Subject: six-axis robot arm for our machine-tending range

Hello,

We sell automation equipment from a catalogue to small machine shops and training workshops. Our customers want a compact six-axis industrial robot arm that loads lathes and mills, and we would like to add one. We expect to build 250 a year.

It has to carry 5 kg, gripper included, at the tool flange, and reach 809 mm from its first axis to the wrist centre. No axis may be slower than 250°/s, and the base must swing through at least 300°. We need 0.05 mm repeatability. The arm reaches through machine doors, so it must stay under 240 mm wide, with no cables or hoses outside it. Two people lift it into place, so 36 kg is the limit. Customers will mount it on a floor, a wall or a ceiling. If the power fails it must hold its pose with the load on.

Coolant mist and dust are normal, so it must meet IP54.

It must fit what we already have. Our pedestal takes four M8 bolts on a 140 mm square and two 6 mm dowels, 158 mm apart and 58 mm ahead of the centre. Grippers use the ISO 9409-1-25-4-M4 flange, and need a four-pin M8 signal socket and a 4 mm air connection on the forearm. Our separate control cabinet runs from 230 V at up to 1.5 kW. It holds six servo drives and the safety circuit, and supplies switched 24 V.

We machine and assemble in-house. Our regular suppliers do forging, sheet metal, plastics and rubber, extrusion, foundry work of all kinds, welding, gear cutting, printing, circuit boards and surface treatment.

Please send us a proposal.

Regards,
Product manager, workshop automation

**Design reasoning**

**What the arm has to hold**

The reach fixes the skeleton. I put axis 2 50 mm ahead of axis 1 and 365 mm above the floor, make the upper arm 370 mm long, and set the wrist 386 mm along a forearm that lies 50 mm above axis 3. From axis 3 to the wrist is √(386² + 50²) = 389 mm, so the reach is 50 + 370 + 389 = 809 mm. The flange stands 80 mm beyond the wrist centre.

The worst static case is the arm stretched out level. The load alone puts 5 × 9.81 × 0.839 = 41 N·m on axis 2. With the links' own weight I estimate 97 N·m, which has to be tested. A load centred 100 mm beyond the flange makes it 102.

**Fitting the shoulder into 240 mm**

Axis 2 needs the biggest motor: 600 W, 60 mm square and 138 mm long. Hung outside a turret cheek, whose face is 77 mm from the centre, its tail would stand 215 mm out, against the 120 mm allowed. Under the arm there are only 39 mm between the turret's floor and its saddle. So the motor lies on axis 2 inside the root of the upper arm, with its tail 99 mm from the centre, under a shoulder cover that ends at 104 mm.

The motor drives a size 32 strain-wave set directly. 1.91 N·m × 80 × 0.78 efficiency gives 119 N·m against the 102. At 300°/s the input turns at 50 × 80 = 4,000 rpm. I choose strain-wave units on all six axes because repeatability leaves no room for backlash.

A steel hub plate ties the reducer's cup to the right cheek. Its pilot centres it, one dowel clocks it, and twelve M4 screws carry the torque by friction: 12 × 5 kN × 0.15 × 0.06 m = 540 N·m, against a 233 N·m peak. A slim crossed-roller bearing on the right and a thin ball bearing on the left carry the arm.

**The other axes**

Axis 1 has a 400 W motor standing behind the axis. A 26:32 belt turns a hollow 100:1 reducer, so the harness can rise through the middle. It gives 1.27 × 123 × 0.5 ≈ 78 N·m, and 285°/s needs about 5,850 rpm from a 6,000 rpm motor. At 80:1 the axis would be faster, but it would have only 63 N·m, and the reducer's rating of 118 N·m would be just 4% over the 113 that a wall can ask for. At 100:1 it is rated at 137. The reducer's own bearing is rated at 580 N·m, and I estimate a tilting moment of no more than 330 N·m at full swing.

Axis 3 has a 200 W motor across the arm, a belt and a 100:1 unit, which together give 45 N·m. The load takes 5 × 9.81 × 0.469 = 23 N·m of that, which leaves 22 for the weight of the elbow and forearm.

On axis 4 a 40 mm motor beside the 96 mm elbow tube would make it 136 mm wide, and it could not fold between fork prongs 124 mm apart. I build a coaxial cartridge instead: a frameless motor, hollow brake and hollow encoder behind a hollow reducer. It gives 22 N·m. A load centred 100 mm ahead of the flange needs 5 × 9.81 × 0.18 = 8.8 N·m.

Axis 5 faces the same 8.8 N·m plus the wrist's own weight, and has 10; with the load at the flange it is 5 × 9.81 × 0.08 = 3.9. Its 100 W motor sits in the forearm and drives by belt.

For axis 6, a motor in the nose would add its 98 mm to the distance from wrist to flange, and its cable would have to cross axis 5. I leave the second 100 W motor in the forearm and go through a belt, a shaft on axis 5 and two mitre gears to a 50:1 gearhead. That gives 5.4 N·m, enough for 5 kg held 100 mm off-centre (4.9 N·m). Turning axis 5 then also turns axis 6, and the controller must correct for it.

**Hollow links at 250 a year**

The base, turret, upper arm, elbow housing and forearm are closed, hollow shapes with harness and motors inside. They cannot be milled from one block, and a weldment would need many seams and then the same machining. Die-casting tools are out of proportion at this volume, and steel cores could not be drawn from these rooms. I use cored sand castings in A356 with mostly 4 to 6 mm walls, 2 mm of stock on the machined faces and draft from the parting plane. In the turret and the upper arm, the seats on axis 2 are finished in one set-up.

The six covers are injection-moulded ABS. Thermoformed shells would lack the screw bosses and the small feet that set the gasket's squeeze. Most hubs, rings and housings are turned from 6061; the hub plate, stub and nose ring of axis 2 and the small drive shafts are C45. Motor plates are laser-cut and slotted for belt tension. The wrist body and connector plate are milled. Motors, reducers, bearings, belts, mitre gears, seals and connectors are bought.

**Running into the ends of travel**

Axis 1 turns ±170°. At 171° a lug under the turret meets a 12 × 9 mm steel pin. An overrun at full speed is meant to bend the pin before a casting breaks, which is to be tested, and a slot in the turret's skirt shows it. The pin comes out through the bottom hatch with the turret in place, but the arm must first come off its pedestal.

Axis 3 has polyurethane stops at both ends. Axis 2 has a 22 × 40 × 12 mm buffer behind, which has yet to be sized for a full-speed overrun. In front, where the scooped saddle lets the arm dip to 135°, it has none.

**Cables inside, sealed joints**

One connector on the rear plate takes the motor lines, and an air union sits beside it. The harness is held on every link, so each length takes the motion of one axis. A 400 mm loop in the base winds with axis 1, and a 270 mm U rolls round the motor's adapter at axis 2. Axes 3 and 4 twist it between a clip and two grips. The signal socket and air union sit under the forearm.

Covers and plates close on 1.5 mm closed-cell foam squeezed to 1 mm; feet, shims or grooves set the gap.

**Building and servicing it**

Assembly runs from the base upward: reducer 1, stop pin, motor and belt; then turret, cable tube and lid. The upper arm drops between the cheeks, the reducer's ring and cup go in from the right, and motor 2 with the wave generator from the left. The elbow arrives with its axis 4 cartridge fitted. The forearm is screwed on through a 50 mm hole in its crotch, which a rubber plug then closes. The wrist with its belts, the plates and the covers come last. Motor 2 comes out alone through the left stub once its end screw is undone through a plug on the right. The encoder backup cell has its own lid at the back.

**Check against the brief**

- 5 kg: on floor and ceiling, met on axis 2 with 119 N·m against an estimated 102, and on axes 4 to 6 by their ratings. Not shown on axis 3: if the elbow and forearm weigh in at more than 22 N·m, or 17 with the load centred 100 mm beyond the flange, it needs a larger motor and reducer.
- Reach: met, 809 mm.
- Speed: met, the slowest, axis 1, makes 285°/s.
- Base swing: met, 340° on floor and ceiling; restricted on a wall, as below.
- Repeatability of 0.05 mm: to be tested.
- Width: met, 209 mm over the elbow covers.
- No outside cables: met for the arm; the gripper's own leads run outside from the forearm's sockets.
- Mass: met at an estimated 32 kg as drawn; to be checked again with the larger motor and base of axis 1, which have 4 kg to spare.
- Wall mounting: missed in part. Stretched out, with the load at the flange, the arm puts about 97 + 23 kg × 9.81 × 0.05 m = 108 N·m on axis 1, which has 78. At full load and reach the controller must keep axis 1 within 46° of plumb, or 43° if the load is centred 100 mm beyond the flange. Full swing there takes (108 + 5) / (123 × 0.5) = 1.84 N·m from motor 1 instead of 1.27, so axis 1 must get a larger motor and base before release, unless you tell me that the limit will do. The 600 W size of axis 2 gives 1.91 N·m, only 4% more, and must be checked against the weighed links. It is 20 mm longer, and the base has 10 mm free below motor 1, so a taller base and the motor's cable way have to be worked out.
- Holding without power: met. Brake 2 holds 1.9 × 80 = 152 N·m against 102, and brake 1 holds 1.3 × 123 = 160 N·m, enough for the wall case's 113. Brakes 3 to 6 hold 130, 40, 26 and 16 N·m, each above its drive's rating.
- IP54: to be tested.
- Pedestal, tool flange, signal and air: met, with M8 holes on a 140 mm square, 6 mm dowel holes 158 mm apart and 58 mm ahead, four M4 threads on a 25 mm circle, a four-pin M8 socket and a 4 mm union.
- 1.5 kW: to be tested. Five motors add up to 1,400 W, the frameless one comes on top, and the larger motor 1 would add 600 − 400 = 200 W, so the limit holds only because they rarely all work at their rating together. The controller must cap the total draw at 1.5 kW, which may slow some combined moves.
- Cabinet: six motors match its six drives. Please confirm that it can give motor 2 its 15 A peak, the same to motor 1 if it grows to 600 W, and the brakes 6 × 0.3 = 1.8 A of switched 24 V.
- 250 a year: the processes suit it, but your machining and assembly hours per arm have to be worked out.

One weak spot I can't accept is the front end of axis 2, guarded only by the controller's limit and the brake, with the castings meeting at about 142°: an overrun could break one and drop the arm. Before release it must get a polyurethane buffer that meets the arm first, sized for full speed with 5 kg on, which may cost a few degrees of dip. The load alone brings ½ × 5 × 0.839² × 5.24² ≈ 48 J, the links and the motor add theirs, and the saddle's floor there is a thin wall over a hollow, so the buffer and the ribs under it have to be worked out together. The model doesn't have this buffer yet, and it still has the smaller motor and base of axis 1.

Three more weak spots stay open. The rear buffer of axis 2 must be sized for full speed with 5 kg on, too. Axis 4 has no hard stop, so an overrun could tear the harness; it must get one with a sliding dog, because ±200° is more than a full turn. And the harness's life in twist needs a test.

design.py (build123d, millimetres) builds the pieces and their assembly, and ends with product, the parts list, where each made piece names the folder of its shop programs. Part 1 of 5:

FILE: design.py
import math
from bisect import bisect
from functools import cache
from itertools import accumulate
from typing import NamedTuple

from build123d import *


# ---------------------------------------------------------------- axes
SHOULDER_X, SHOULDER_Z = 50, 365
ARM_LENGTH, ELBOW_RISE, FOREARM_LENGTH, FLANGE_X = 370, 50, 386, 80
POSE = {1: 0, 2: 57, 3: -54, 4: 0, 5: -30, 6: 0}  # from upper arm upright, forearm level
LIMITS = {1: (-170, 170), 2: (-95, 135), 3: (-180, 65), 4: (-200, 200), 5: (-125, 125), 6: (-2700, 2700)}

BASE = Location()
TURRET = Rot(0, 0, POSE[1])
ARM = TURRET * Pos(SHOULDER_X, 0, SHOULDER_Z) * Rot(0, POSE[2], 0)
ELBOW = ARM * Pos(0, 0, ARM_LENGTH) * Rot(0, POSE[3], 0)
FOREARM = ELBOW * Pos(0, 0, ELBOW_RISE) * Rot(POSE[4], 0, 0)
WRIST = FOREARM * Pos(FOREARM_LENGTH, 0, 0) * Rot(0, POSE[5], 0)
TOOL = WRIST * Rot(POSE[6], 0, 0)

RIGHT, LEFT = -1, 1  # the sign of y
UP, DOWN, FRONT, BACK = (0, 0, 1), (0, 0, -1), (1, 0, 0), (-1, 0, 0)

# ---------------------------------------------------------------- shop sizes
WALL, THIN_WALL, STOCK = 5, 4, 2  # cast walls, the thin one beyond the elbow; machining stock
COVER_WALL, GASKET, FOAM = 2.5, 1, 1.5  # a gasket's room, and its closed-cell sheet before it is squeezed by a third
FIT, BIG_FIT, LEAD = 0.04, 0.1, 0.5  # a pilot's play, to 100 across and over; lead-in chamfer
SLIP, END_PLAY = 0.02, 0.5  # a floating bearing ring's play on its seat, and to its shoulder
PITCH = {3: 0.5, 4: 0.7, 5: 0.8, 6: 1, 8: 1, 16: 1.5, 20: 1.5}  # M8 to M20 are the fine threads of fittings
CLEAR = {3: 3.4, 4: 4.5, 5: 5.5, 6: 6.6, 8: 9}
HEAD = {3: 5.5, 4: 7, 5: 8.5, 6: 10}  # ISO 4762
KEY = {3: 2.5, 4: 3, 5: 4, 6: 5}
DRILL_POINT, REAMED, PIN_PRESS = 140, 0.2, 0.02  # a dowel's hole is reamed under size


# ---------------------------------------------------------------- holes and bores
class Cut(NamedTuple):
    """Holes of one size: their mouths, the way out, and "bore", "seat" (a fit), "drill", "ream" or "tap"."""
    kind: str
    at: list
    way: tuple
    d: float
    depth: float
    lead: float = 0
    above: float = 0  # metal that stands over the mouth
    runout: float = 3  # pitches that a tap drill goes beyond the thread


def facing(at, way, turn=0):
    """The place whose z points along way."""
    return Plane(at, x_dir=(0, 1, 0) if way[0] else (1, 0, 0), z_dir=way).location * Rot(0, 0, turn)


def circle_of(at, way, pcd, count, start=0):
    """The points of a bolt circle."""
    return [tuple((facing(at, way, start + 360 * k / count) * Pos(pcd / 2, 0, 0)).position) for k in range(count)]


def on_side(points, side, y):
    return [(x, side * y, z) for x, z in points]


def turned(profile):
    """The solid of a closed (diameter, z) profile about z."""
    return Solid.revolve(Face(Wire.make_polygon([(d / 2, 0, z) for d, z in profile])), 360, Axis.Z)


def core_depth(cut):
    """A tap drill goes a few pitches beyond the thread."""
    return cut.depth + cut.runout * PITCH[cut.d]


def machine(*cuts):
    """Takes these holes out of the part that is being built."""
    for cut in cuts:
        d, depth, mouth = cut.d, cut.depth, cut.d + 2 * cut.lead
        profile = [(0, cut.above)] + [(mouth, cut.above)] * bool(cut.above) + [(mouth, 0)] + [(d, -cut.lead)] * bool(cut.lead) + [(d, -depth)]
        if cut.kind == "tap":
            d, depth = d - PITCH[cut.d], core_depth(cut)
        if cut.kind == "ream":
            d, depth = round(d - REAMED, 1), depth + 1
        profile += [(d, -cut.depth), (d, -depth)] * (d < cut.d)
        point = d / 2 / math.tan(math.radians(DRILL_POINT / 2)) if cut.kind in ("drill", "tap", "ream") else 0
        tool = turned(profile + [(0, -depth - point)])
        add([facing(at, cut.way) * tool for at in cut.at], mode=Mode.SUBTRACT)


def rod(at, way, d, length, end=None):
    """A cylinder, or a cone to the diameter end."""
    return facing(at, way) * turned([(0, 0), (d, 0), (end or d, length), (0, length)])


def block(x0, x1, y0, y1, z0, z1):
    return Solid.make_box(abs(x1 - x0), abs(y1 - y0), abs(z1 - z0), Plane((min(x0, x1), min(y0, y1), min(z0, z1))))


def sector(r0, r1, a0, a1, y0, y1):
    """Part of a ring about y; angles run from +x toward +z."""
    face = Face(Wire.make_polygon([(r0, y0, 0), (r1, y0, 0), (r1, y1, 0), (r0, y1, 0)]))
    return Rot(0, -a0, 0) * Solid.revolve(face, a1 - a0, Axis((0, 0, 0), (0, -1, 0)))


def polar(r, angle):
    return r * math.cos(math.radians(angle)), r * math.sin(math.radians(angle))


MARK_WIDE = 4  # an axis is at zero when a key of this width lies in the marks of both its links


class Mark(NamedTuple):
    """A zero mark, milled into a rim: the middle of its round end, the way to the cutter, the way out of the rim, and its length."""
    at: tuple
    way: tuple
    out: tuple
    long: float


def notch(mark):
    with BuildSketch(Plane(mark.at, x_dir=mark.out, z_dir=mark.way)) as slot:
        with Locations((MARK_WIDE / 2, 0)):
            SlotCenterToCenter(MARK_WIDE, MARK_WIDE)
    return Solid.extrude(slot.sketch.face(), Vector(mark.way) * -mark.long)


# ---------------------------------------------------------------- sculpted shapes
SHARP = "sharp"  # marks a corner in an outline
ALONG_X = Plane((0, 0, 0), x_dir=(1, 0, 0), z_dir=(0, -1, 0))  # rows along x, from z0 to z1
ALONG_Z = Plane((0, 0, 0), x_dir=(0, 0, 1), z_dir=(0, 1, 0))  # rows along z, from x0 to x1


def section(x, y0, y1, half, n):
    """A superellipse across x: n = 2 is an ellipse, 6 nearly square."""
    y, wide, edges = (y0 + y1) / 2, (y1 - y0) / 2, []
    for high in (half, -half):
        turns = [k * math.pi / 400 for k in range(401)]
        fine = [Vector(x, y + wide * math.copysign(abs(math.cos(t)) ** (2 / n), math.cos(t)), high * abs(math.sin(t)) ** (2 / n) * (0 < k < 400)) for k, t in enumerate(turns)]
        run = [0, *accumulate((b - a).length for a, b in zip(fine, fine[1:]))]
        spots = [(bisect(run, s := run[-1] * k / 12) - 1, s) for k in range(1, 12)]
        points = [fine[0], *(fine[i] + (fine[i + 1] - fine[i]) * ((s - run[i]) / (run[i + 1] - run[i])) for i, s in spots), fine[-1]]
        ways = [Vector(0, 0, way * high).normalized() * (run[-1] / 12) for way in (1, -1)]
        edges.append(Edge.make_spline(points, ways, parameters=list(range(13)), scale=False))
    return Wire(edges)


def even(rows, count):
    """Rows at even steps, on curves that pass through the given ones and never overshoot them."""
    steps = [math.hypot(b[0] - a[0], max(abs(v - u) for u, v in zip(a[1:4], b[1:4]))) for a, b in zip(rows, rows[1:])]
    rates = [[(v - u) / h for u, v in zip(a, b)] for a, b, h in zip(rows, rows[1:], steps)]
    slopes = [rates[0], *([2 * p * q / (p + q) if p * q > 0 else 0 for p, q in zip(a, b)] for a, b in zip(rates, rates[1:])), rates[-1]]
    out = []
    for i in range(count):
        s, k = i * sum(steps) / (count - 1), 0
        while k < len(steps) - 1 and s > steps[k]:
            s, k = s - steps[k], k + 1
        t, h = s / steps[k], steps[k]
        out.append([(1 + 2 * t) * (1 - t) ** 2 * a + t * (1 - t) ** 2 * h * p + t * t * (3 - 2 * t) * b + t * t * (t - 1) * h * q for a, b, p, q in zip(rows[k], rows[k + 1], slopes[k], slopes[k + 1])])
    return out


def body(rows, at, wall=0, count=16):
    """A smooth solid through rows (along, from, to, half width, n); with wall, the room inside it."""
    rows = [(x, y0 + wall, y1 - wall, half - wall, n) for x, y0, y1, half, n in rows]
    return Solid.make_loft([at * section(*row) for row in even(rows, count)])


def inset(outline, by):
    """An outline moved inward."""
    points = [Vector(*p[:2]) for p in outline]
    hand = math.copysign(1, sum(a.cross(b).Z for a, b in zip(points, points[1:] + points[:1])))
    out = []
    for k, here in enumerate(points):
        a, b = (here - points[k - 1]).normalized(), (points[(k + 1) % len(points)] - here).normalized()
        mean = (a + b).normalized()
        step = Vector(-mean.Y, mean.X) * (hand * by / (mean.dot(a) if SHARP in outline[k] else 1))
        out.append((here.X + step.X, here.Y + step.Y, *outline[k][2:]))
    return out


def curve(outline, y):
    """The closed wire of an (x, z) outline at y: splines from corner to corner."""
    points = [Vector(p[0], y, p[1]) for p in outline] * 2
    corners = [k for k, p in enumerate(outline) if SHARP in p]
    runs = [points[a:b + 1] for a, b in zip(corners, corners[1:] + [corners[0] + len(outline)])]
    return Wire([Edge.make_spline(run) if len(run) > 2 else Edge.make_line(*run) for run in runs])


def prism(outline, y0, y1):
    return Solid.extrude(Face(curve(outline, y0)), (0, y1 - y0, 0))


def slab(outline, half, draft=1.5):
    """An outline drawn out to both sides of y = 0, with draft."""
    edge = inset(outline, half * math.tan(math.radians(draft)))
    return Solid.make_loft([curve(edge, -half), curve(outline, 0), curve(edge, half)], ruled=True)


def rounded(x0, x1, z0, z1, r, y):
    """A rectangle with round corners in the plane at y."""
    plain = Wire.make_polygon([(x0, y, z0), (x1, y, z0), (x1, y, z1), (x0, y, z1)])
    return plain.fillet_2d(r, plain.vertices())


def window(x0, x1, z0, z1, r, y0, y1):
    return Solid.extrude(Face(rounded(x0, x1, z0, z1, r, y0)), (0, y1 - y0, 0))


def dome(rim, top, y0, y1, lean, wall=0):
    """A cover's flank, from its rim at y0 to the outline top at y1; with wall, the room inside it."""
    rings = []
    for t in (0, 0.25, 0.5, 0.75, 1):
        f = lean * t + (1 - lean) * t ** 2.4
        ring = [(a[0] + (b[0] - a[0]) * f, a[1] + (b[1] - a[1]) * f, *a[2:]) for a, b in zip(rim, top)]
        rings.append(curve(inset(ring, wall * (1 + 0.3 * t)), y0 + (y1 - y0) * t - wall * (0.2 + 0.6 * t)))
    return Solid.make_loft(rings)


def both_ways(half):
    """An outline that is symmetric about x = 0, from its half; the first point lies on the axis."""
    return half + [(-p[0], *p[1:]) for p in half[:0:-1]]


def shifted(outline, dx, dz):
    return [(p[0] + dx, p[1] + dz, *p[2:]) for p in outline]


class Reducer(NamedTuple):
    """A strain wave unit. Its flange seats on z = 0, its body lies below and its output looks up."""
    flange: float
    thick: float
    pcd: float
    count: int
    screw: int
    body: float
    depth: float
    out_z: float
    out_d: float
    out_pcd: float
    out_count: int
    out_screw: int
    shaft: float  # the input shaft inside the unit
    bore: float = 0


REDUCER_1 = Reducer(142, 10, 132, 12, 5, 115, 32.5, 23, 97, 62, 12, 5, 40, 29)  # size 32: the arm at peak torque and full swing tilts its bearing with 330 N m
REDUCER_3 = Reducer(86, 6, 77, 12, 4, 68, 22, 13.5, 58, 44, 6, 5, 14)
REDUCER_4 = Reducer(84, 7, 74, 12, 3, 64, 28.5, 20, 54, 40, 8, 3, 24, 19)
OUTPUT_PROUD, PILOT = 3, 2  # an output stands over its housing; how deep it sits in its link


class CupSet(NamedTuple):
    """A bare strain wave set. The back of its ring lies on z = 0; the ring's spigot and the cup look up."""
    ring: float
    thick: float
    spigot: float
    step: float
    pcd: float
    count: int
    screw: int
    cup: float
    length: float
    boss: float
    boss_thick: float
    boss_hole: float
    boss_pcd: float
    boss_count: int
    boss_screw: int


REDUCER_2 = CupSet(110, 11, 90, 3, 100, 16, 5, 82, 36, 52, 3.2, 26, 42, 12, 6)  # size 32
REDUCER_5 = CupSet(50, 4, 38, 2, 44, 8, 3, 36, 23.5, 23, 2.5, 11, 17, 6, 4)  # size 14
CUP_WALL, BOSS_PILOT = 0.6, 1


class Motor(NamedTuple):
    """A servomotor with brake and encoder. Its flange seats on z = 0 and its shaft looks up."""
    side: float
    length: float
    flange: float
    pilot: float
    pcd: float
    screw: int
    shaft: float
    reach: float
    plug: float  # from the tail to the plug


MOTOR_1 = Motor(60, 118, 8, 50, 70, 4, 14, 19, 11)
MOTOR_2 = Motor(60, 138, 8, 50, 70, 5, 14, 30, 17)
MOTOR_3 = Motor(60, 98, 8, 50, 70, 4, 14, 19, 11)
WRIST_MOTOR = Motor(40, 98, 6, 30, 46, 4, 8, 18, 32)
MOTOR_PILOT, SHAFT_FLAT = 3, 0.5
KEYS = {14: (5, 2, 12), 8: (2, 0.8, 8)}  # DIN 6885 A, by shaft: width, height over the shaft, length; a set screw on a flat opposite holds the hub along the shaft
MOTOR_PLATE, LIGHT_PLATE = 4, 6  # steel in the base, aluminium on the arm


class Belt(NamedTuple):
    pitch: float
    teeth: int
    driven: int
    driver: int
    width: float
    rise: float  # its middle over its motor's flange


BELT_1, BELT_3 = Belt(5, 51, 32, 26, 9, 11.5), Belt(5, 77, 20, 20, 9, 11.5)
BELT_5, BELT_6 = Belt(3, 102, 40, 40, 6, 13.2), Belt(3, 150, 40, 40, 6, 13.2)  # the spans of belt 6 pass either side of motor 5's encoder
BELT_PLAY, PULLEY_FLANGE = 1.2, 1.2
BELT_FORM = {3: (0.381, 0.8, 1.15, 0.85), 5: (0.572, 1.17, 2.06, 1.45)}  # HTD: land and back from the pitch line, tooth depth, tooth radius
GAP_5M = (2.16, 1.56, 6, 0.48)  # a pulley's HTD 5M gap: depth, root radius, lean of the flanks, tip radius


def pitch_radius(belt, teeth):
    return belt.pitch * teeth / (2 * math.pi)


def centres(belt):
    """The distance between the two pulleys."""
    free = belt.pitch * (belt.teeth - (belt.driven + belt.driver) / 2)
    return (free + math.sqrt(free ** 2 - 8 * (pitch_radius(belt, belt.driven) - pitch_radius(belt, belt.driver)) ** 2)) / 4


BEARINGS = {"9008": (90, 106, 8), "908": (90, 106, 8), "6810": (50, 65, 7), "6709": (45, 55, 6), "6805": (25, 37, 7), "6804": (20, 32, 7), "688": (8, 16, 5), "684": (4, 9, 4)}
PRESS = {"9008": 0.04, "908": 0.02, "6810": 0.02, "6709": 0.02, "6805": 0.012, "6804": 0.02, "688": 0.01, "684": 0.01}  # the tight ring's interference, in an N7 or P7 bore or on a k5 journal; a shoulder locates it


def tight_seat(name):
    return BEARINGS[name][1] - PRESS[name]


def floating_journal(name):
    return BEARINGS[name][0] - SLIP


def tight_journal(name):
    return BEARINGS[name][0] + PRESS[name]


def floating_seat(name):
    return BEARINGS[name][1] + SLIP


# ---------------------------------------------------------------- base
FOOT_CORNER, FOOT_SIDE, FOOT_HIGH, FOOT_RELIEF, FOOT_PAD, PAD_ROUND = 83, 98, 18, 4, 52, 20
FOOT_BOLTS, FOOT_DOWEL = 70, (58, 79)
DECK_Z, DECK_UNDER = 189, 170
COLUMN = [(FOOT_HIGH - 2, 95, 91), (FOOT_HIGH + 3, 95, 83), (34, 94.5, 78), (60, 94, 78.5), (110, 92.5, 81), (150, 90.5, 85), (178, 88.5, 88), (DECK_Z + STOCK, 88, 88)]  # z, radius, radius in a flute
FLUTE, COLUMN_WALL = 26, 6  # half a flute's angle
BOX_BACK, BOX_HALF, BOX_BOTTOM, BOX_TOP, BOX_CORNER, BOX_LAND = -139, 46, 10, 162, 9, 11
CONNECTOR_PLATE, CONNECTOR_PAD = 4, 8  # the pad reaches into the box, so that no thread goes through
HATCH_D, HATCH_NOTCH, HATCH_HALF = 140, -88, 33  # the opening underneath
MOTOR_1_X = -centres(BELT_1)
POST_LENGTH, POST_RADIUS = 35, 63  # the motor plate's standoffs
POST_ANGLES = (60, -60, 120, -120)
POSTS = [polar(POST_RADIUS, a) for a in POST_ANGLES]
MOTOR_1_Z = DECK_UNDER - POST_LENGTH - MOTOR_PLATE
# The stop of axis 1 is a tough rectangular pin on a foot, which is screwed under the deck. It rises through a slot, and the turret's lug meets it at 171 degrees.
STOP_INNER, STOP_OUTER, STOP_WIDE, STOP_ROOT, STOP_TOP = 72, 81, 12, 3, 209
STOP_SEAT_Z, STOP_FOOT, STOP_HALF = 160, 12, 36  # the foot's upper face, thickness and half length
STOP_SEAT_D, STOP_SEAT_X = 130, 19.5  # the circle that the foot's seat is faced to, so that the sealant has a land all round the slot
STOP_SLOT = (10.2, 24)  # wide, and degrees between its round ends
STOP_RADIUS = (STOP_INNER + STOP_OUTER + 0.2) / 2
STOP_SCREWS = [polar(65, a) for a in (-26, 0, 26)]
LUG_WIDE, LUG_FILLET, LUG_Z, SIGHT_SLOT = 10, 3.2, 198, (6, 160)  # the turret's lug hangs down to LUG_Z; the slot's width and angle

BASE_SEAT = Cut("seat", [(0, 0, DECK_Z)], UP, REDUCER_1.body, DECK_Z - STOP_SEAT_Z + STOCK + 1, LEAD)
BASE_RING = Cut("tap", circle_of((0, 0, DECK_Z), UP, REDUCER_1.pcd, REDUCER_1.count, 15), UP, REDUCER_1.screw, 11.5)
BASE_POSTS = Cut("tap", [(x, y, DECK_Z) for x, y in POSTS], UP, 5, DECK_Z - DECK_UNDER + 2)
BASE_STOP = Cut("tap", [(x, y, DECK_Z) for x, y in STOP_SCREWS], UP, 6, DECK_Z - STOP_SEAT_Z + 2)
BASE_MARK = Mark((-COLUMN[-1][1], 0, DECK_Z), UP, BACK, 8)
POST_SEAT = 40  # the standoffs' seats under the deck
POST_SEATS = [polar(POST_RADIUS + 6.5 - POST_SEAT / 2, a) for a in POST_ANGLES]
BASE_BOLTS = Cut("drill", [(i * FOOT_BOLTS, j * FOOT_BOLTS, 0) for i in (1, -1) for j in (1, -1)], DOWN, CLEAR[8], FOOT_HIGH + 1, LEAD)
BASE_DOWELS = Cut("ream", [(FOOT_DOWEL[0], j * FOOT_DOWEL[1], 0) for j in (1, -1)], DOWN, 6, FOOT_HIGH + 1, LEAD)
BASE_HATCH = Cut("tap", [(x, j * y, FOOT_RELIEF) for x, y in ((70, 27), (0, 75), (-72, 39)) for j in (1, -1)], DOWN, 3, 7)
BASE_BOX = Cut("tap", [(BOX_BACK, j * (BOX_HALF - 4.5), z) for j in (1, -1) for z in (BOX_BOTTOM + 9, (BOX_BOTTOM + BOX_TOP) / 2, BOX_TOP - 9)], BACK, 4, 7.5)

# ---------------------------------------------------------------- turret and axis 2
SKIRT_Z, SKIRT_BORE, SKIRT_MOUTH = DECK_Z + 1, 164, 165
OUTPUT_1_Z = DECK_Z + REDUCER_1.out_z
FLOOR_UNDER, FLOOR_TOP, FLOOR_HOLE, FLOOR_FACED = OUTPUT_1_Z - PILOT, OUTPUT_1_Z + 10, 46, 73
TURRET_ROWS = [(SKIRT_Z - STOCK, -88, 88, 88, 2), (210, -87, 89, 87, 2), (240, -81, 96, 85, 2.3), (280, -58, 125, 84, 3.4), (320, -50, 146, 96, 4), (370, -50, 152, 104, 4), (445, -50, 152, 104, 4)]
RIB_ROWS = [(194, -26, 34, 84, 4), (215, -16, 47, 89, 5), (245, -2, 66, 92, 7), (284, 17, 85, 93.5, 9)]
HAUNCH_ROWS = [(198, -42, 54, 83, 2.6), (220, -40, 72, 87, 3), (240, -32, 84, 89.5, 3.4), (260, -20, 96, 90.5, 3.8), (286, -4, 106, 90.5, 4.4)]  # it blends the rib into the flank
SCALLOP_D, SCALLOPS = 28, [((90, 92, 290), (58, 86, 228)), ((14, 95, 290), (-14, 90, 232))]  # a tapering flute under each of the cover's lower screws: top and tip
CHEEK_IN, CHEEK_OUT, LEDGE_Z = 65, 77, 280
SHIELD = both_ways([(0, 70), (29, 66.5), (54, 55), (67, 35), (71, 10), (69, -18), (59, -52), (43, -84, SHARP)])  # about axis 2
SHIELD_TOP = both_ways([(0, 57), (22, 54), (41, 45), (53, 29), (58, 8), (57, -18), (49, -52), (37, -82.8, SHARP)])
SHIELD_CROWN, SHIELD_BALL = 104, 800
SHIELD_NOTCH = (31.5, -69.5)  # the square pockets of the lower screws begin here
SHIELD_SCREWS, SHIELD_POCKETS = [(50, 51), (-50, 51), (37, -76), (-37, -76)], (14, 14)  # and the diameters of the round pockets
TURRET_SIDE = shifted([(0, 73.5), (30.5, 70), (56.5, 57.5), (70.5, 36.5), (74.5, 10), (72.5, -19), (62.5, -53), (52, -83), (50, -106), (62, -135, SHARP), (62, -182, SHARP),
                       (-150, -182, SHARP), (-150, -124, SHARP), (-100, -112), (-66, -92), (-63, -54), (-72.5, -19), (-74.5, 10), (-70.5, 36.5), (-56.5, 57.5), (-30.5, 70)], SHOULDER_X, SHOULDER_Z)
SADDLE_Z, SADDLE_FILLET = 261, 24
SADDLE = [(-110, 238), (-48, SADDLE_Z), (52, SADDLE_Z), (150, 198)]  # x, floor
LID_D, LID_HOLE, LID_THICK, LID_PCD = 90, 72, 3, 81  # the driver's way to the screws of axis 1, closed flush
LID_Z = SADDLE_Z - LID_THICK
DUCT = [(236, 4, 54, 52, 80), (262, 18, 64, 72, 85.5), (LEDGE_Z + 6, 30, 72, 78, 88.5)]  # z, x from and to, y from and to: the cable way in the rib
ROOF_Z, ROOT_CORE_X, ROOT_CORE_Z = SADDLE_Z - 2, 34, 273  # the room's roof; behind this x it rises into the cheeks' roots, and cores them out
CHEEK_BORE, HUB_2_D, HUB_2_PCD, HUB_2_THICK, STUB_2_THICK, HUB_2_DOWEL = 111, 130, 120, 6, 4, (4, 12)
PAD_2, PAD_2_AT, PAD_2_LEAN = (22, 40, 12), (-65, 248.6), 13.5  # the buffer that the arm's back meets just past its range, while the scoop in front is bare
BAND_Y, BAND_Z, BAND_SCREWS = 84.5, SHOULDER_Z - 70, 49  # the clamp where the harness leaves the turret

TURRET_PILOT = Cut("seat", [(0, 0, FLOOR_UNDER)], DOWN, REDUCER_1.out_d, PILOT, LEAD)
TURRET_HOLE = Cut("bore", [(0, 0, OUTPUT_1_Z)], DOWN, FLOOR_HOLE, FLOOR_TOP - OUTPUT_1_Z + STOCK + 1)
TURRET_RING = Cut("drill", circle_of((0, 0, OUTPUT_1_Z), DOWN, REDUCER_1.out_pcd, REDUCER_1.out_count), DOWN, CLEAR[REDUCER_1.out_screw], FLOOR_TOP - OUTPUT_1_Z + 1)
TURRET_LID_FACE = Cut("bore", [(0, 0, SADDLE_Z + 4)], UP, LID_D + 1, SADDLE_Z + 4 - LID_Z)
TURRET_LID_HOLE = Cut("seat", [(0, 0, LID_Z)], UP, LID_HOLE, 12, 1)
TURRET_LID = Cut("tap", circle_of((0, 0, LID_Z), UP, LID_PCD, 4, 45), UP, 3, 6)
TURRET_SEAT = {s: Cut("seat", [(SHOULDER_X, s * CHEEK_OUT, SHOULDER_Z)], (0, s, 0), CHEEK_BORE, CHEEK_OUT - CHEEK_IN + 1, LEAD) for s in (RIGHT, LEFT)}
HUB_2_RING = {RIGHT: (12, 15), LEFT: (8, 22.5)}  # screws, and the angle of the first
TURRET_HUB = {s: Cut("tap", circle_of(TURRET_SEAT[s].at[0], (0, s, 0), HUB_2_PCD, *HUB_2_RING[s]), (0, s, 0), 4, CHEEK_OUT - CHEEK_IN + 1) for s in (RIGHT, LEFT)}
TURRET_DOWEL = Cut("ream", circle_of(TURRET_SEAT[RIGHT].at[0], (0, RIGHT, 0), HUB_2_PCD, 1), (0, RIGHT, 0), HUB_2_DOWEL[0] - PIN_PRESS, HUB_2_DOWEL[1] - HUB_2_THICK + 2)
TURRET_CLAMP = Cut("tap", [(SHOULDER_X + i * BAND_SCREWS / 2, CHEEK_OUT, BAND_Z) for i in (1, -1)], (0, LEFT, 0), 3, 7)
TURRET_MARKS = {1: BASE_MARK._replace(at=(*BASE_MARK.at[0:2], SKIRT_Z), way=DOWN), 2: Mark((SHOULDER_X + 73, CHEEK_OUT, SHOULDER_Z), (0, LEFT, 0), FRONT, CHEEK_OUT - CHEEK_IN + 1)}
TURRET_COVER = {s: Cut("tap", on_side(shifted(SHIELD_SCREWS, SHOULDER_X, SHOULDER_Z), s, CHEEK_OUT), (0, s, 0), 3, 7) for s in (RIGHT, LEFT)}
TURRET_EARTH = Cut("tap", on_side(shifted([(50, -52)], SHOULDER_X, SHOULDER_Z), RIGHT, CHEEK_OUT), (0, RIGHT, 0), 4, 7.5)

# ---------------------------------------------------------------- upper arm and axis 3
ARM_ROWS = [(-80, -95, 125, 55, 4), (-20, -92, 120, 55, 4), (40, -96, 110, 55, 5), (100, -110, 100, 61, 6), (150, -118, 90, 72, 7), (200, -122, 70, 86, 8), (260, -125, 110, 94, 8), (445, -125, 125, 94, 8)]
ARM_SIDE = [(67, 32, SHARP), (66, 0), (57, -33), (33, -57), (0, -66), (-33, -57), (-58, -32), (-71, 5), (-84, 65), (-94, 135), (-96, 200), (-93, 252), (-86, 306), (-75, 354), (-60, 401), (-34, 428),
            (0, 437), (34, 428), (58, 403), (67, 370), (58, 334), (36, 298), (20, 264), (14.5, 236), (15, 200, SHARP)]
ROOT_D, ROOT_FACE, ROOT_STEP = 140, 63, (150, 60.5)
ROOT_ROOM, ROOT_INSIDE = 127, {RIGHT: 34, LEFT: 50}  # the round chamber in which the harness rolls
FORK_IN, FORK_OUT, BARREL_FACE = 62, 81, 60
CROTCH = [(-130, 269, SHARP), (-8, 271), (22, 266), (60, 246, SHARP), (110, 246, SHARP), (110, 480, SHARP), (-130, 480, SHARP)]
ARM_ROOM_END, FORK_WALL = 265, 9
COVER_BOSS_D, COVER_BOSS_HIGH = 16, 2  # inside each wall of the fork, so that the cover's lowest thread stays blind
BLADE = [(-89, 196, SHARP), (-88, 250), (-81, 305), (-70, 352), (-56, 399), (-32, 424), (0, 433), (32, 424), (55, 401), (63, 370), (54, 336), (32, 300), (15, 264), (10, 222, SHARP), (-8, 196, SHARP)]
BLADE_TOP = [(-80, 216, SHARP), (-73, 255), (-63, 295), (-50, 332), (-35, 360), (-18, 378), (2, 386), (20, 386), (33, 377), (38, 360), (32, 335), (17, 300), (2, 268), (-9, 235, SHARP), (-20, 216, SHARP)]
BLADE_CROWN = 104.5  # a flat facet
BLADE_SCREWS, BLADE_POCKETS = [(-83, 204), (-75, 308), (-41, 411), (56, 386), (13, 276)], (7, 9, 13, 13, 9)
MOTOR_3_X = -39
MOTOR_3_Z = ARM_LENGTH - math.sqrt(centres(BELT_3) ** 2 - MOTOR_3_X ** 2)
BELT_3_ANGLE = math.degrees(math.atan2(MOTOR_3_Z - ARM_LENGTH, MOTOR_3_X))
MOTOR_3_WINDOW = (MOTOR_3_X - 31.5, MOTOR_3_X + 31.5, MOTOR_3_Z - 33, MOTOR_3_Z + 32, 7)  # the motor slides in it
PLATE_3_EARS, PLATE_3_RISE = (72, 22), 6  # its screws
PLATE_3_SCREWS = [(i * PLATE_3_EARS[0] / 2, PLATE_3_RISE + j * PLATE_3_EARS[1] / 2) for i in (1, -1) for j in (1, -1)]
RING_2_Y, BOSS_2_Y = 53, ROOT_INSIDE[RIGHT] + STOCK  # the faces of the right boss: reducer 2's ring seats on the outer, the motor adapter on the inner
ADAPTER_PILOT, ADAPTER_D, ADAPTER_PCD = 85, 102, 94
HUB_3_D, HUB_3_PCD, HUB_3_THICK, FORK_BORE = 106, 97, 7, 88
HUB_3_Y = BARREL_FACE + REDUCER_3.out_z - PILOT
# The stops of axis 3 are polyurethane, 95 Shore A (G = 10 MPa)
# Forward, a lug on the elbow meets a buffer, whose root lies in an anchor inside the left prong: it gives 9 degrees, and the forearm is free for 9.5 or more.
LUG_3_AT, LUG_3_HALF, LUG_3_RADIUS, STOP_3_OVER = 10, 8, 67, 0.7  # its angle on the elbow, and degrees past the range
BUFFER_3_RADII, BUFFER_3_THICK, BUFFER_3_ARC = (49.5, 67.5), 12, 17
ANCHOR_3_ARC, ANCHOR_3_LIP = 35, (1, 5, 8)  # the lip round the buffer's root: gap, thickness, degrees
ANCHOR_3 = 360 + LUG_3_AT - LIMITS[3][1] - LUG_3_HALF - STOP_3_OVER - BUFFER_3_ARC
# Backward, the elbow's tube, thickened there, meets a pad on a ledge of the crotch, one degree past the range: it gives 3.2 degrees, and the castings are free for 3.5.
PAD_3, PAD_3_AT, PAD_3_SEAT = (20, 36, 12.5), (-82, 258.5), 48  # long, wide, thick in the middle; x and z of its foot; the radius of its face
LEDGE_3 = [(-130, PAD_3_AT[1], SHARP), (-71, PAD_3_AT[1], SHARP), (-56, 268, SHARP), (-52, 269, SHARP), (-30, 269, SHARP), (-30, 290, SHARP), (-130, 290, SHARP)]  # motor 3 slides under its knee
LEDGE_3_HALF, LEDGE_3_GUSSET = 32, [(-100, 222, SHARP), (-71, 250, SHARP), (-71, 262, SHARP), (-100, 262, SHARP)]
GUSSET_THICK, GUSSET_PITCH = 4, 16  # three ribs carry the ledge under the pad

# The ring's seat and the left bearing's are too wide for the boring head: a disc cutter finishes them, in the set-up that bores the adapter's
ARM_FLANGE = Cut("seat", [(0, -ROOT_FACE, 0)], (0, -1, 0), REDUCER_2.ring, ROOT_FACE - RING_2_Y, LEAD)
ARM_SEAT = Cut("seat", [(0, -BOSS_2_Y, 0)], (0, 1, 0), ADAPTER_PILOT, RING_2_Y - BOSS_2_Y + 1, 1)
ARM_BOSS = Cut("bore", [(0, STOCK + 1 - BOSS_2_Y, 0)], (0, 1, 0), ADAPTER_D + 2, STOCK + 1)
ARM_MOUTH = Cut("bore", [(0, ROOT_FACE, 0)], (0, 1, 0), ADAPTER_D + 1, ROOT_FACE - ROOT_INSIDE[LEFT] + 1)
ARM_RING = Cut("tap", circle_of((0, -RING_2_Y, 0), (0, -1, 0), REDUCER_2.pcd, REDUCER_2.count), (0, -1, 0), 5, 10.5)
ARM_ADAPTER = Cut("tap", circle_of((0, -RING_2_Y, 0), (0, -1, 0), ADAPTER_PCD, 4, 5 * 180 / REDUCER_2.count), (0, -1, 0), 4, RING_2_Y - BOSS_2_Y + 1.5)
ARM_BEARING = Cut("seat", [(0, ROOT_FACE, 0)], (0, 1, 0), tight_seat("9008"), BEARINGS["9008"][2] + LEAD, LEAD)
ARM_HUB_SEAT = {s: Cut("seat", [(0, s * FORK_OUT, ARM_LENGTH)], (0, s, 0), HUB_3_D, FORK_OUT - HUB_3_Y, LEAD) for s in (RIGHT, LEFT)}
ARM_FORK_BORE = {s: Cut("bore", [(0, s * HUB_3_Y, ARM_LENGTH)], (0, s, 0), FORK_BORE, HUB_3_Y - FORK_IN + 1) for s in (RIGHT, LEFT)}
ARM_HUB = {s: Cut("tap", circle_of((0, s * HUB_3_Y, ARM_LENGTH), (0, s, 0), HUB_3_PCD, 6, -s * BELT_3_ANGLE), (0, s, 0), 4, HUB_3_Y - FORK_IN + 1.5) for s in (RIGHT, LEFT)}
ARM_COVER = {s: Cut("tap", on_side(BLADE_SCREWS, s, FORK_OUT), (0, s, 0), 3, 7) for s in (RIGHT, LEFT)}
ARM_CLIP = Cut("tap", [(-46, FORK_OUT, 292)], (0, 1, 0), 4, 8)
ARM_EARTH = Cut("tap", on_side([(-62, 288), (-17, 288), (-5, 288)], LEFT, FORK_OUT), (0, 1, 0), 4, 7.5)
ARM_SOCKET = Cut("tap", [(-2, FORK_OUT, 244)], (0, 1, 0), 3, 6)  # for the connector of motor 4
MARK_3_RADIUS = 65.5
ARM_MARKS = [Mark(((ROOT_D - 3) / 2, ROOT_FACE, 0), (0, 1, 0), FRONT, 8),
             Mark(on_side(shifted([polar(MARK_3_RADIUS, LUG_3_AT)], 0, ARM_LENGTH), LEFT, FORK_OUT)[0], (0, 1, 0), on_side([polar(1, LUG_3_AT)], LEFT, 0)[0], FORK_OUT - FORK_IN + 1)]
ARM_MOTOR = Cut("tap", on_side(shifted(PLATE_3_SCREWS, MOTOR_3_X, MOTOR_3_Z), RIGHT, FORK_OUT), (0, -1, 0), 4, 10)

# ---------------------------------------------------------------- elbow housing and axis 4
ELBOW_FACE, BARREL_D, BARREL_INSIDE = 137, 94, 44
ELBOW_ROWS = [(-58, 6, 20, 9, 2), (-55, -6, 34, 24, 2), (-46, -18, 50, 37, 2.1), (-28, -28, 66, 45, 2.2), (0, -30, 80, 48, 2.3), (35, -14, 92, 48, 2.2), (66, 2, 97.5, 47.5, 2), (100, 3.5, 96.5, 46.5, 2), (ELBOW_FACE + STOCK, 2.5, 97.5, 47.5, 2)]
TUBE_ROWS = [(65, 93), (68, 96.6), (100, 94.6), (ELBOW_FACE + STOCK, 96.6)]  # x, diameter: the straight tube, which a crease parts from the bend
MARK_LONG, MARK_Y, MARK_BOSS, MARK_TOP = 10, 49.8, 12, 52  # the zero mark of axis 4: a slot in a boss on each side of the seam
CAN_D, CAN_FLANGE, CAN_SEAT = 68, 3, 22
PLUG_AT, PLUG_Y, PLUG_THREAD, PLUG_HEAD = (60, 56), 44.5, 16, 20
WEB_WIDE, WEB_THICK, WEB_Y, GRIP_BORE = 37, 12, BARREL_INSIDE - STOCK, 25  # a web in the barrel anchors the harness and takes the earth screw
STRIKE_X, STRIKE_INSIDE = 62, 38  # from here forward the tube's top is thick, where it meets the pad

ELBOW_CAN = Cut("seat", [(ELBOW_FACE, 0, ELBOW_RISE)], FRONT, CAN_D, CAN_SEAT + 1, LEAD)
ELBOW_CAN_RING = Cut("tap", circle_of((ELBOW_FACE, 0, ELBOW_RISE), FRONT, REDUCER_4.pcd, REDUCER_4.count, 15), FRONT, 3, 7.5)
ELBOW_SEAT = Cut("seat", [(0, -BARREL_FACE, 0)], (0, -1, 0), REDUCER_3.body, REDUCER_3.depth + 2, LEAD)
ELBOW_RING = Cut("tap", circle_of((0, -BARREL_FACE, 0), (0, -1, 0), REDUCER_3.pcd, REDUCER_3.count, 15), (0, -1, 0), 4, 11.5)
ELBOW_BEARING = Cut("seat", [(0, BARREL_FACE, 0)], (0, 1, 0), tight_seat("6810"), BEARINGS["6810"][2] + LEAD, LEAD)
ELBOW_PLUG_FACE = Cut("bore", [(PLUG_AT[0], PLUG_Y + 6, PLUG_AT[1])], (0, 1, 0), PLUG_HEAD + 2, 6)
ELBOW_PLUG = Cut("tap", [(PLUG_AT[0], PLUG_Y, PLUG_AT[1])], (0, 1, 0), PLUG_THREAD, 10)
ELBOW_WEB = Cut("bore", [(0, WEB_Y + STOCK + 1, 0)], (0, 1, 0), 54, STOCK + 1)
ELBOW_GRIP = Cut("seat", [(0, WEB_Y, 0)], (0, 1, 0), GRIP_BORE, WEB_THICK + 1, LEAD)
ELBOW_EARTH = Cut("tap", [(0, WEB_Y, -19)], (0, 1, 0), 4, 7.5)
ELBOW_MARK = ARM_MARKS[1]._replace(at=on_side([polar(MARK_3_RADIUS, LUG_3_AT)], LEFT, BARREL_FACE)[0], long=6)

# ---------------------------------------------------------------- forearm
COLLAR_X, COLLAR_END, COLLAR_BORE = ELBOW_FACE + 1, 162, 86
SEAT_4_X = ELBOW_FACE + CAN_FLANGE
OUTPUT_4_X = SEAT_4_X + REDUCER_4.out_z
BULKHEAD_X, BULKHEAD_HOLE, BULKHEAD_FACED = OUTPUT_4_X + 9, 30, 50
FOREARM_ROWS = [(COLLAR_X - STOCK, -48.5, 48.5, 48.5, 2), (160, -48.5, 48.5, 50, 2.25), (200, -51, 51, 62, 3.2), (240, -53, 53, 66, 4), (300, -53, 53, 68, 4.5), (430, -53, 53, 68, 4.5)]
FOREARM_SIDE = [(120, 50, SHARP), (215, 51), (292, 49.5), (351, 43.5), (393, 36.5), (415.5, 24.5), (423.5, 0), (421.5, -21), (408, -36), (376, -44.5), (330, -50.5), (260, -51.5), (120, -50, SHARP)]
PRONG_IN, PRONG_OUT, PRONG_WALL = 30.5, 40, 8
NOTCH_X, NOTCH_HALF = 333, 27
NOTCH = [(NOTCH_X, NOTCH_HALF, SHARP), (NOTCH_X, -NOTCH_HALF, SHARP), (305, -66, SHARP), (450, -66, SHARP), (450, 66, SHARP), (305, 66, SHARP)]  # the wrist swings in here
OVAL = [(COLLAR_END + 1, 32, SHARP), (190, 42), (225, 47), (290, 46), (350, 40), (392, 33), (413, 22), (420, 0), (418, -20), (406, -33), (375, -41), (330, -47), (260, -48), (200, -44), (COLLAR_END + 1, -32, SHARP)]
OVAL_TOP = [(180, 13, SHARP), (200, 17), (230, 22), (290, 26), (345, 26), (385, 20), (401, 13), (405, 0), (404, -11), (397, -19), (372, -25), (330, -28), (260, -25), (203, -18), (180, -13, SHARP)]
OVAL_CROWN, OVAL_ROUND = 62.5, 400
OVAL_SCREWS = [(174, 30), (220, 41.5), (292, 41), (362, 33.5), (174, -30), (254, -43), (332, -41.5), (409, -26.5)]
OVAL_POCKETS = (7, 9, 11, 11, 7, 11, 11, 11)
WRIST_MOTOR_X = {RIGHT: FOREARM_LENGTH - centres(BELT_5), LEFT: FOREARM_LENGTH - centres(BELT_6)}
FOREARM_WINDOW = (182, 316, -24, 24, 6)
WRIST_PLATE_SCREWS = [(i * 12, j * 29.5) for i in (1, -1) for j in (1, -1)]
PRONG_RUNOUT = 2  # pitches, so that the prongs' blind holes stay shut toward the wrist
ACCESS_D = 50  # the driver's way to the screws of axis 4
CARRIER_D, CARRIER_FLANGE, CARRIER_THICK, CARRIER_PCD = 41, 54, 4, 47.5  # in the left prong
HOUSING_5_FLANGE, HOUSING_5_THICK, HOUSING_5_PCD, HOUSING_5_Y = 62, 3, 56, 35.5  # the gear housing, sunk in the right prong
RING_5_Y = HOUSING_5_Y + HOUSING_5_THICK + REDUCER_5.thick
PORT_X, PORT_Y, PORT_Z, PORT_D = 258, 9, -39, 36  # the tool's sockets, sunk in the underside

FOREARM_COLLAR = Cut("bore", [(COLLAR_X, 0, 0)], BACK, COLLAR_BORE, OUTPUT_4_X - PILOT - COLLAR_X)
FOREARM_PILOT = Cut("seat", [(OUTPUT_4_X - PILOT, 0, 0)], BACK, REDUCER_4.out_d, PILOT, LEAD)
FOREARM_HOLE = Cut("bore", [(OUTPUT_4_X, 0, 0)], BACK, BULKHEAD_HOLE, BULKHEAD_X - OUTPUT_4_X + STOCK + 1)
FOREARM_RING = Cut("drill", circle_of((OUTPUT_4_X, 0, 0), BACK, REDUCER_4.out_pcd, REDUCER_4.out_count), BACK, CLEAR[3], BULKHEAD_X - OUTPUT_4_X + 1)
FOREARM_ACCESS = Cut("bore", [(NOTCH_X + 1, 0, 0)], FRONT, ACCESS_D, 9)
FOREARM_RECESS = Cut("bore", [(FOREARM_LENGTH, -PRONG_OUT, 0)], (0, -1, 0), HOUSING_5_FLANGE + 0.5, PRONG_OUT - HOUSING_5_Y)
FOREARM_SEAT = {s: Cut("seat", [(FOREARM_LENGTH, s * y, 0)], (0, s, 0), d, y - PRONG_IN + 1, LEAD) for s, y, d in ((RIGHT, HOUSING_5_Y, REDUCER_5.ring), (LEFT, PRONG_OUT, CARRIER_D))}
FOREARM_HUB = {s: Cut("tap", circle_of(FOREARM_SEAT[s].at[0], (0, s, 0), pcd, 6), (0, s, 0), 3, deep, runout=PRONG_RUNOUT) for s, pcd, deep in ((RIGHT, HOUSING_5_PCD, 5.5), (LEFT, CARRIER_PCD, 7))}
FOREARM_EARTH = Cut("tap", [(240, -PRONG_OUT, 30)], (0, -1, 0), 4, PRONG_WALL + 0.5)
FOREARM_MARK = Mark((FOREARM_LENGTH, PRONG_OUT, 37), (0, 1, 0), UP, PRONG_OUT - PRONG_IN + 1)
FOREARM_COVER = {s: Cut("tap", on_side(OVAL_SCREWS, s, PRONG_OUT), (0, s, 0), 3, 7, runout=PRONG_RUNOUT) for s in (RIGHT, LEFT)}
FOREARM_MOTOR = {s: Cut("tap", on_side(shifted(WRIST_PLATE_SCREWS, WRIST_MOTOR_X[s], 0), s, PRONG_OUT), (0, s, 0), 4, PRONG_WALL + 0.5) for s in (RIGHT, LEFT)}
FOREARM_PORT = Cut("bore", [(PORT_X, 0, -52)], DOWN, PORT_D, 52 + PORT_Z)
FOREARM_SOCKET = Cut("tap", [(PORT_X, PORT_Y, PORT_Z)], DOWN, 8, 9)
FOREARM_AIR = Cut("tap", [(PORT_X, -PORT_Y, PORT_Z)], DOWN, 8, 9)

# ---------------------------------------------------------------- wrist
WRIST_HALF, WRIST_SQUARE, WRIST_BOSS, WRIST_WAIST, WRIST_FACE, WRIST_FLOOR, WRIST_BORE, WRIST_BLEND = 29, 53, 64, 18, 36, 12, 28, 9
NOSE_D, NOSE_FLANGE, NOSE_END, NOSE_SCREWS, NOSE_PILOT, NOSE_NECK = 51, 9, 73, 22, 24, 16
SCOOP_D, SCOOP_WIDE, SCOOP_Y, SCOOP_AT = 80, 6, 13, (8, 63)  # flutes above and below: the cutter, and where its centre stands
QUILL_Y, QUILL_D, QUILL_PCD = 24, 40.5, 34
GREASE_D, GREASE_END = 40, 12  # the room round the mitre gears is undercut, for grease and lightness
OUTPUT_5_Y = RING_5_Y - REDUCER_5.length

WRIST_BEARING = Cut("seat", [(0, -WRIST_HALF, 0)], (0, -1, 0), tight_seat("6709"), BEARINGS["6709"][2], 0.3)
WRIST_CUP_ROOM = Cut("bore", [(0, WRIST_BEARING.depth - WRIST_HALF, 0)], (0, -1, 0), 52.5, WRIST_HALF - WRIST_BEARING.depth - OUTPUT_5_Y - BOSS_PILOT)
WRIST_PILOT = Cut("seat", [(0, -OUTPUT_5_Y - BOSS_PILOT, 0)], (0, -1, 0), REDUCER_5.boss, BOSS_PILOT, 0.3)
WRIST_TAIL = Cut("seat", [(0, -OUTPUT_5_Y, 0)], (0, -1, 0), floating_seat("684"), BEARINGS["684"][2] + 0.2, 0.3)
WRIST_TAIL_ROOM = Cut("bore", [(0, WRIST_TAIL.depth - OUTPUT_5_Y, 0)], (0, -1, 0), 7.5, 1)
WRIST_MARK = Mark((0, WRIST_HALF, WRIST_BOSS / 2), (0, 1, 0), UP, 6)
WRIST_RING = Cut("tap", circle_of((0, -OUTPUT_5_Y, 0), (0, -1, 0), REDUCER_5.boss_pcd, REDUCER_5.boss_count, 30), (0, -1, 0), REDUCER_5.boss_screw, OUTPUT_5_Y - WRIST_FLOOR + 1)
WRIST_RECESS = Cut("bore", [(0, WRIST_HALF, 0)], (0, 1, 0), QUILL_D + 1.5, WRIST_HALF - QUILL_Y)
WRIST_GEAR_ROOM = Cut("seat", [(0, QUILL_Y, 0)], (0, 1, 0), WRIST_BORE, QUILL_Y + WRIST_FLOOR, 0.3)
WRIST_QUILL = Cut("tap", circle_of((0, QUILL_Y, 0), (0, 1, 0), QUILL_PCD, 4, 45), (0, 1, 0), 3, 8)
WRIST_NOSE_SEAT = Cut("seat", [(WRIST_FACE, 0, 0)], FRONT, NOSE_PILOT, WRIST_FACE - 5, LEAD)
WRIST_NOSE = Cut("tap", [(WRIST_FACE, i * NOSE_SCREWS, j * NOSE_SCREWS) for i in (1, -1) for j in (1, -1)], FRONT, 3, 8)


# ---------------------------------------------------------------- base
def column(wall=0):
    """The fluted column; with wall, the room inside it."""
    rings = []
    for z, full, flute, *_ in even([(*row, 0) for row in COLUMN], 18):
        dips = [(a, math.cos(math.pi / 2 * min(abs(a % 90 - 45) / FLUTE, 1)) ** 1.4) for a in range(0, 360, 5)]
        points = [Vector(full - (full - flute) * dip - wall, 0, z).rotate(Axis.Z, a) for a, dip in dips]
        rings.append(Wire([Edge.make_spline(points, periodic=True, parameters=list(range(len(points) + 1)))]))
    return Solid.make_loft(rings)


def drafted(z0, z1):
    """The layer between two heights, which hold at y = 45; it is thickest on y = 0, where the mould parts."""
    return slab([(x, z, SHARP) for x, z in ((-170, z0 - 0.8), (120, z0 - 0.8), (120, z1 + 0.8), (-170, z1 + 0.8))], 110, 1.05)


def foot_outline(z):
    arcs = [Edge.make_three_point_arc((FOOT_CORNER, -FOOT_CORNER, z), (FOOT_SIDE, 0, z), (FOOT_CORNER, FOOT_CORNER, z)).rotate(Axis.Z, a) for a in (0, 90, 180, 270)]
    return Wire(arcs).fillet_2d(6, Wire(arcs).vertices())


def across_box(by, x0, x1, taller=0):
    """The connector box's section, moved inward."""
    return Rot(0, 0, -90) * window(-BOX_HALF + by, BOX_HALF - by, BOX_BOTTOM + by - taller, BOX_TOP - by + taller, max(BOX_CORNER - by + taller, 5), x0, x1)


def hatch(z0, z1, grow=0):
    notch = Rot(90, 0, 0) * window(HATCH_NOTCH - grow, 0, -HATCH_HALF - grow, HATCH_HALF + grow, 9 + grow, z0, z1)
    return rod((0, 0, z0), UP, HATCH_D + 2 * grow, z1 - z0) + notch

@cache
def base_skin():
    with BuildPart() as skin:
        add(Solid.extrude(Face(foot_outline(-STOCK)), (0, 0, 2 * FOOT_HIGH)) & drafted(-FOOT_HIGH, FOOT_HIGH))
        add(column())
        add(across_box(0, BOX_BACK - STOCK, -60, 1) & drafted(BOX_BOTTOM, BOX_TOP))
    return skin.part


@cache
def base_room():
    with BuildPart() as room:
        add(column(COLUMN_WALL) & block(-120, 120, -120, 120, FOOT_HIGH + 2, DECK_UNDER - STOCK))
        add(block(40, 100, -STOP_HALF, STOP_HALF, STOP_SEAT_Z - STOCK, DECK_UNDER), mode=Mode.SUBTRACT)
        add(across_box(WALL, BOX_BACK + BOX_LAND, -60) & block(-160, 0, -60, 60, FOOT_HIGH + 2, BOX_TOP))
        add(across_box(BOX_LAND, BOX_BACK - 30, BOX_BACK + BOX_LAND))
        add(hatch(-30, FOOT_HIGH + 8))
        add(rod((0, 0, STOP_SEAT_Z - 10), UP, REDUCER_1.body - 2 * STOCK, 70))
    return room.part


def make_base():
    with BuildPart() as base:
        add(base_skin())
        add(base_room(), mode=Mode.SUBTRACT)
        add([block(-160, 120, -120, 120, DECK_Z, DECK_Z + 5), block(-160, 120, -120, 120, -5, 0), block(BOX_BACK - 5, BOX_BACK, -60, 60, 5, 180)], mode=Mode.SUBTRACT)
        with BuildSketch():  # it stands on four corner pads
            Rectangle(240, 240)
            with GridLocations(2 * FOOT_PAD + 76, 2 * FOOT_PAD + 76, 2, 2):
                RectangleRounded(76, 76, PAD_ROUND, mode=Mode.SUBTRACT)
        extrude(amount=FOOT_RELIEF, mode=Mode.SUBTRACT)
        with BuildSketch(Plane.XY.offset(DECK_UNDER)):
            with Locations(*POST_SEATS):
                Circle(POST_SEAT / 2)
        extrude(amount=-STOCK - 1, mode=Mode.SUBTRACT)
        with BuildSketch(Plane.XY.offset(DECK_Z)):
            SlotArc(Edge.make_circle(STOP_RADIUS, start_angle=-STOP_SLOT[1] / 2, end_angle=STOP_SLOT[1] / 2), STOP_SLOT[0])
        extrude(amount=STOP_SEAT_Z - STOCK - 1 - DECK_Z, mode=Mode.SUBTRACT)
        add([rod((STOP_SEAT_X, 0, STOP_SEAT_Z), DOWN, STOP_SEAT_D, STOP_FOOT), notch(BASE_MARK)], mode=Mode.SUBTRACT)
        machine(BASE_SEAT, BASE_RING, BASE_POSTS, BASE_STOP, BASE_BOLTS, BASE_DOWELS, BASE_HATCH, BASE_BOX)
    return base.part


# ---------------------------------------------------------------- turret
def saddle(wall=0):
    """The gap between the cheeks; with wall, grown by that much."""
    half = CHEEK_IN + wall
    return Solid.make_loft([Rot(0, 0, -90) * rounded(-half, half, z - 1.2 * wall, 500, SADDLE_FILLET + wall, x) for x, z in SADDLE], ruled=True)


def duct(side):
    rings = [Rot(90, 0, 0) * rounded(x0, x1, *sorted((-side * y0, -side * y1)), 4, z) for z, x0, x1, y0, y1 in DUCT]
    return Solid.make_loft(rings, ruled=True)


def scallop(top, tip, side):
    top, tip = (Vector(x, side * y, z) for x, y, z in (top, tip))
    return Solid.make_cone(SCALLOP_D / 2, 1, (tip - top).length, Plane(top, z_dir=tip - top))


@cache
def turret_skin():
    with BuildPart() as skin:
        add(body(TURRET_ROWS, ALONG_Z) & slab(TURRET_SIDE, 110))
        add(body(HAUNCH_ROWS, ALONG_Z, count=8) & slab(inset(TURRET_SIDE, 1), 110))
        add(body(RIB_ROWS, ALONG_Z, count=8))
        add([scallop(top, tip, s) for top, tip in SCALLOPS for s in (RIGHT, LEFT)], mode=Mode.SUBTRACT)
        add(rod((0, 0, LID_Z - 14), UP, LID_D + 16, 18.5, LID_D + 2))
        add([block(-120, 170, s * (CHEEK_OUT + STOCK), s * 120, LEDGE_Z + STOCK, 460) for s in (RIGHT, LEFT)], mode=Mode.SUBTRACT)
    return skin.part


@cache
def turret_room():
    with BuildPart() as room:
        add(body(TURRET_ROWS, ALONG_Z, WALL + 1) & block(-120, 170, -120, 120, FLOOR_TOP + STOCK, ROOT_CORE_Z))
        add(block(ROOT_CORE_X, 170, -120, 120, ROOF_Z, LEDGE_Z), mode=Mode.SUBTRACT)
        add(slab(inset(TURRET_SIDE, WALL + 1), 110), mode=Mode.INTERSECT)
        add([saddle(WALL + 2), rod((0, 0, LID_Z - 9), UP, LID_D + 4, 20)], mode=Mode.SUBTRACT)
        add([duct(RIGHT), duct(LEFT)])
        add([rod((0, 0, FLOOR_TOP + 10), UP, LID_HOLE - 2 * STOCK, 50), rod((0, 0, FLOOR_UNDER - 10), UP, FLOOR_HOLE - 2 * STOCK, 30)])
        add(rod((0, 0, FLOOR_UNDER - STOCK), DOWN, SKIRT_BORE - 2 * STOCK, 45) - block(-90, STOCK - STOP_INNER, -LUG_WIDE / 2 - STOCK, LUG_WIDE / 2 + STOCK, LUG_Z - STOCK, FLOOR_UNDER))
    return room.part


def turret_gap():
    return saddle() + rod((SHOULDER_X, -110, SHOULDER_Z), (0, 1, 0), CHEEK_BORE - 2 * STOCK, 220)


def make_turret():
    with BuildPart() as turret:
        add(turret_skin())
        add(turret_gap(), mode=Mode.SUBTRACT)
        add(turret_room(), mode=Mode.SUBTRACT)
        add([block(-120, 170, s * CHEEK_OUT, s * 120, LEDGE_Z, 460) for s in (RIGHT, LEFT)] + [block(-120, 120, -120, 120, SKIRT_Z - 5, SKIRT_Z)], mode=Mode.SUBTRACT)
        add(rod((0, 0, FLOOR_TOP), UP, FLOOR_FACED, STOCK + 1), mode=Mode.SUBTRACT)
        with BuildSketch(Plane.XY.offset(SKIRT_Z)) as skirt:  # the stop's lug stands in its bore
            Circle(SKIRT_BORE / 2)
            with Locations((-STOP_INNER, 0)):
                Rectangle(SKIRT_BORE, LUG_WIDE, align=(Align.MAX, Align.CENTER), mode=Mode.SUBTRACT)
            fillet(skirt.vertices().group_by(Axis.X)[0], LUG_FILLET)
        extrude(amount=FLOOR_UNDER - SKIRT_Z, mode=Mode.SUBTRACT)
        add(rod((0, 0, SKIRT_Z), UP, SKIRT_MOUTH, LUG_Z - SKIRT_Z), mode=Mode.SUBTRACT)
        add(Rot(0, 0, SIGHT_SLOT[1]) * block(STOP_INNER, 95, -SIGHT_SLOT[0] / 2, SIGHT_SLOT[0] / 2, SKIRT_Z, LUG_Z - 1), mode=Mode.SUBTRACT)
        add([notch(mark) for mark in TURRET_MARKS.values()], mode=Mode.SUBTRACT)
        machine(TURRET_PILOT, TURRET_HOLE, TURRET_RING, TURRET_LID_FACE, TURRET_LID_HOLE, TURRET_LID, TURRET_EARTH, TURRET_DOWEL, TURRET_CLAMP)
        for side in (RIGHT, LEFT):
            machine(TURRET_SEAT[side], TURRET_HUB[side], TURRET_COVER[side])
    return turret.part


# ---------------------------------------------------------------- upper arm
def barrel(d, half):
    """A drum about y with one degree of draft from its middle."""
    return facing((0, 0, 0), (0, 1, 0), -90) * turned([(0, -half), (d, -half), (d + 2 * half * math.tan(math.radians(1.1)), 0), (d, half), (0, half)])


@cache
def arm_skin():
    with BuildPart() as skin:
        add([body(ARM_ROWS, ALONG_Z, count=22), barrel(*ROOT_STEP)])
        add(slab(ARM_SIDE, 95), mode=Mode.INTERSECT)
        add([block(-140, 140, s * (FORK_OUT + STOCK), s * 120, 100, 460) for s in (RIGHT, LEFT)], mode=Mode.SUBTRACT)
        add(barrel(ROOT_D - 3, ROOT_FACE + STOCK))
    return skin.part
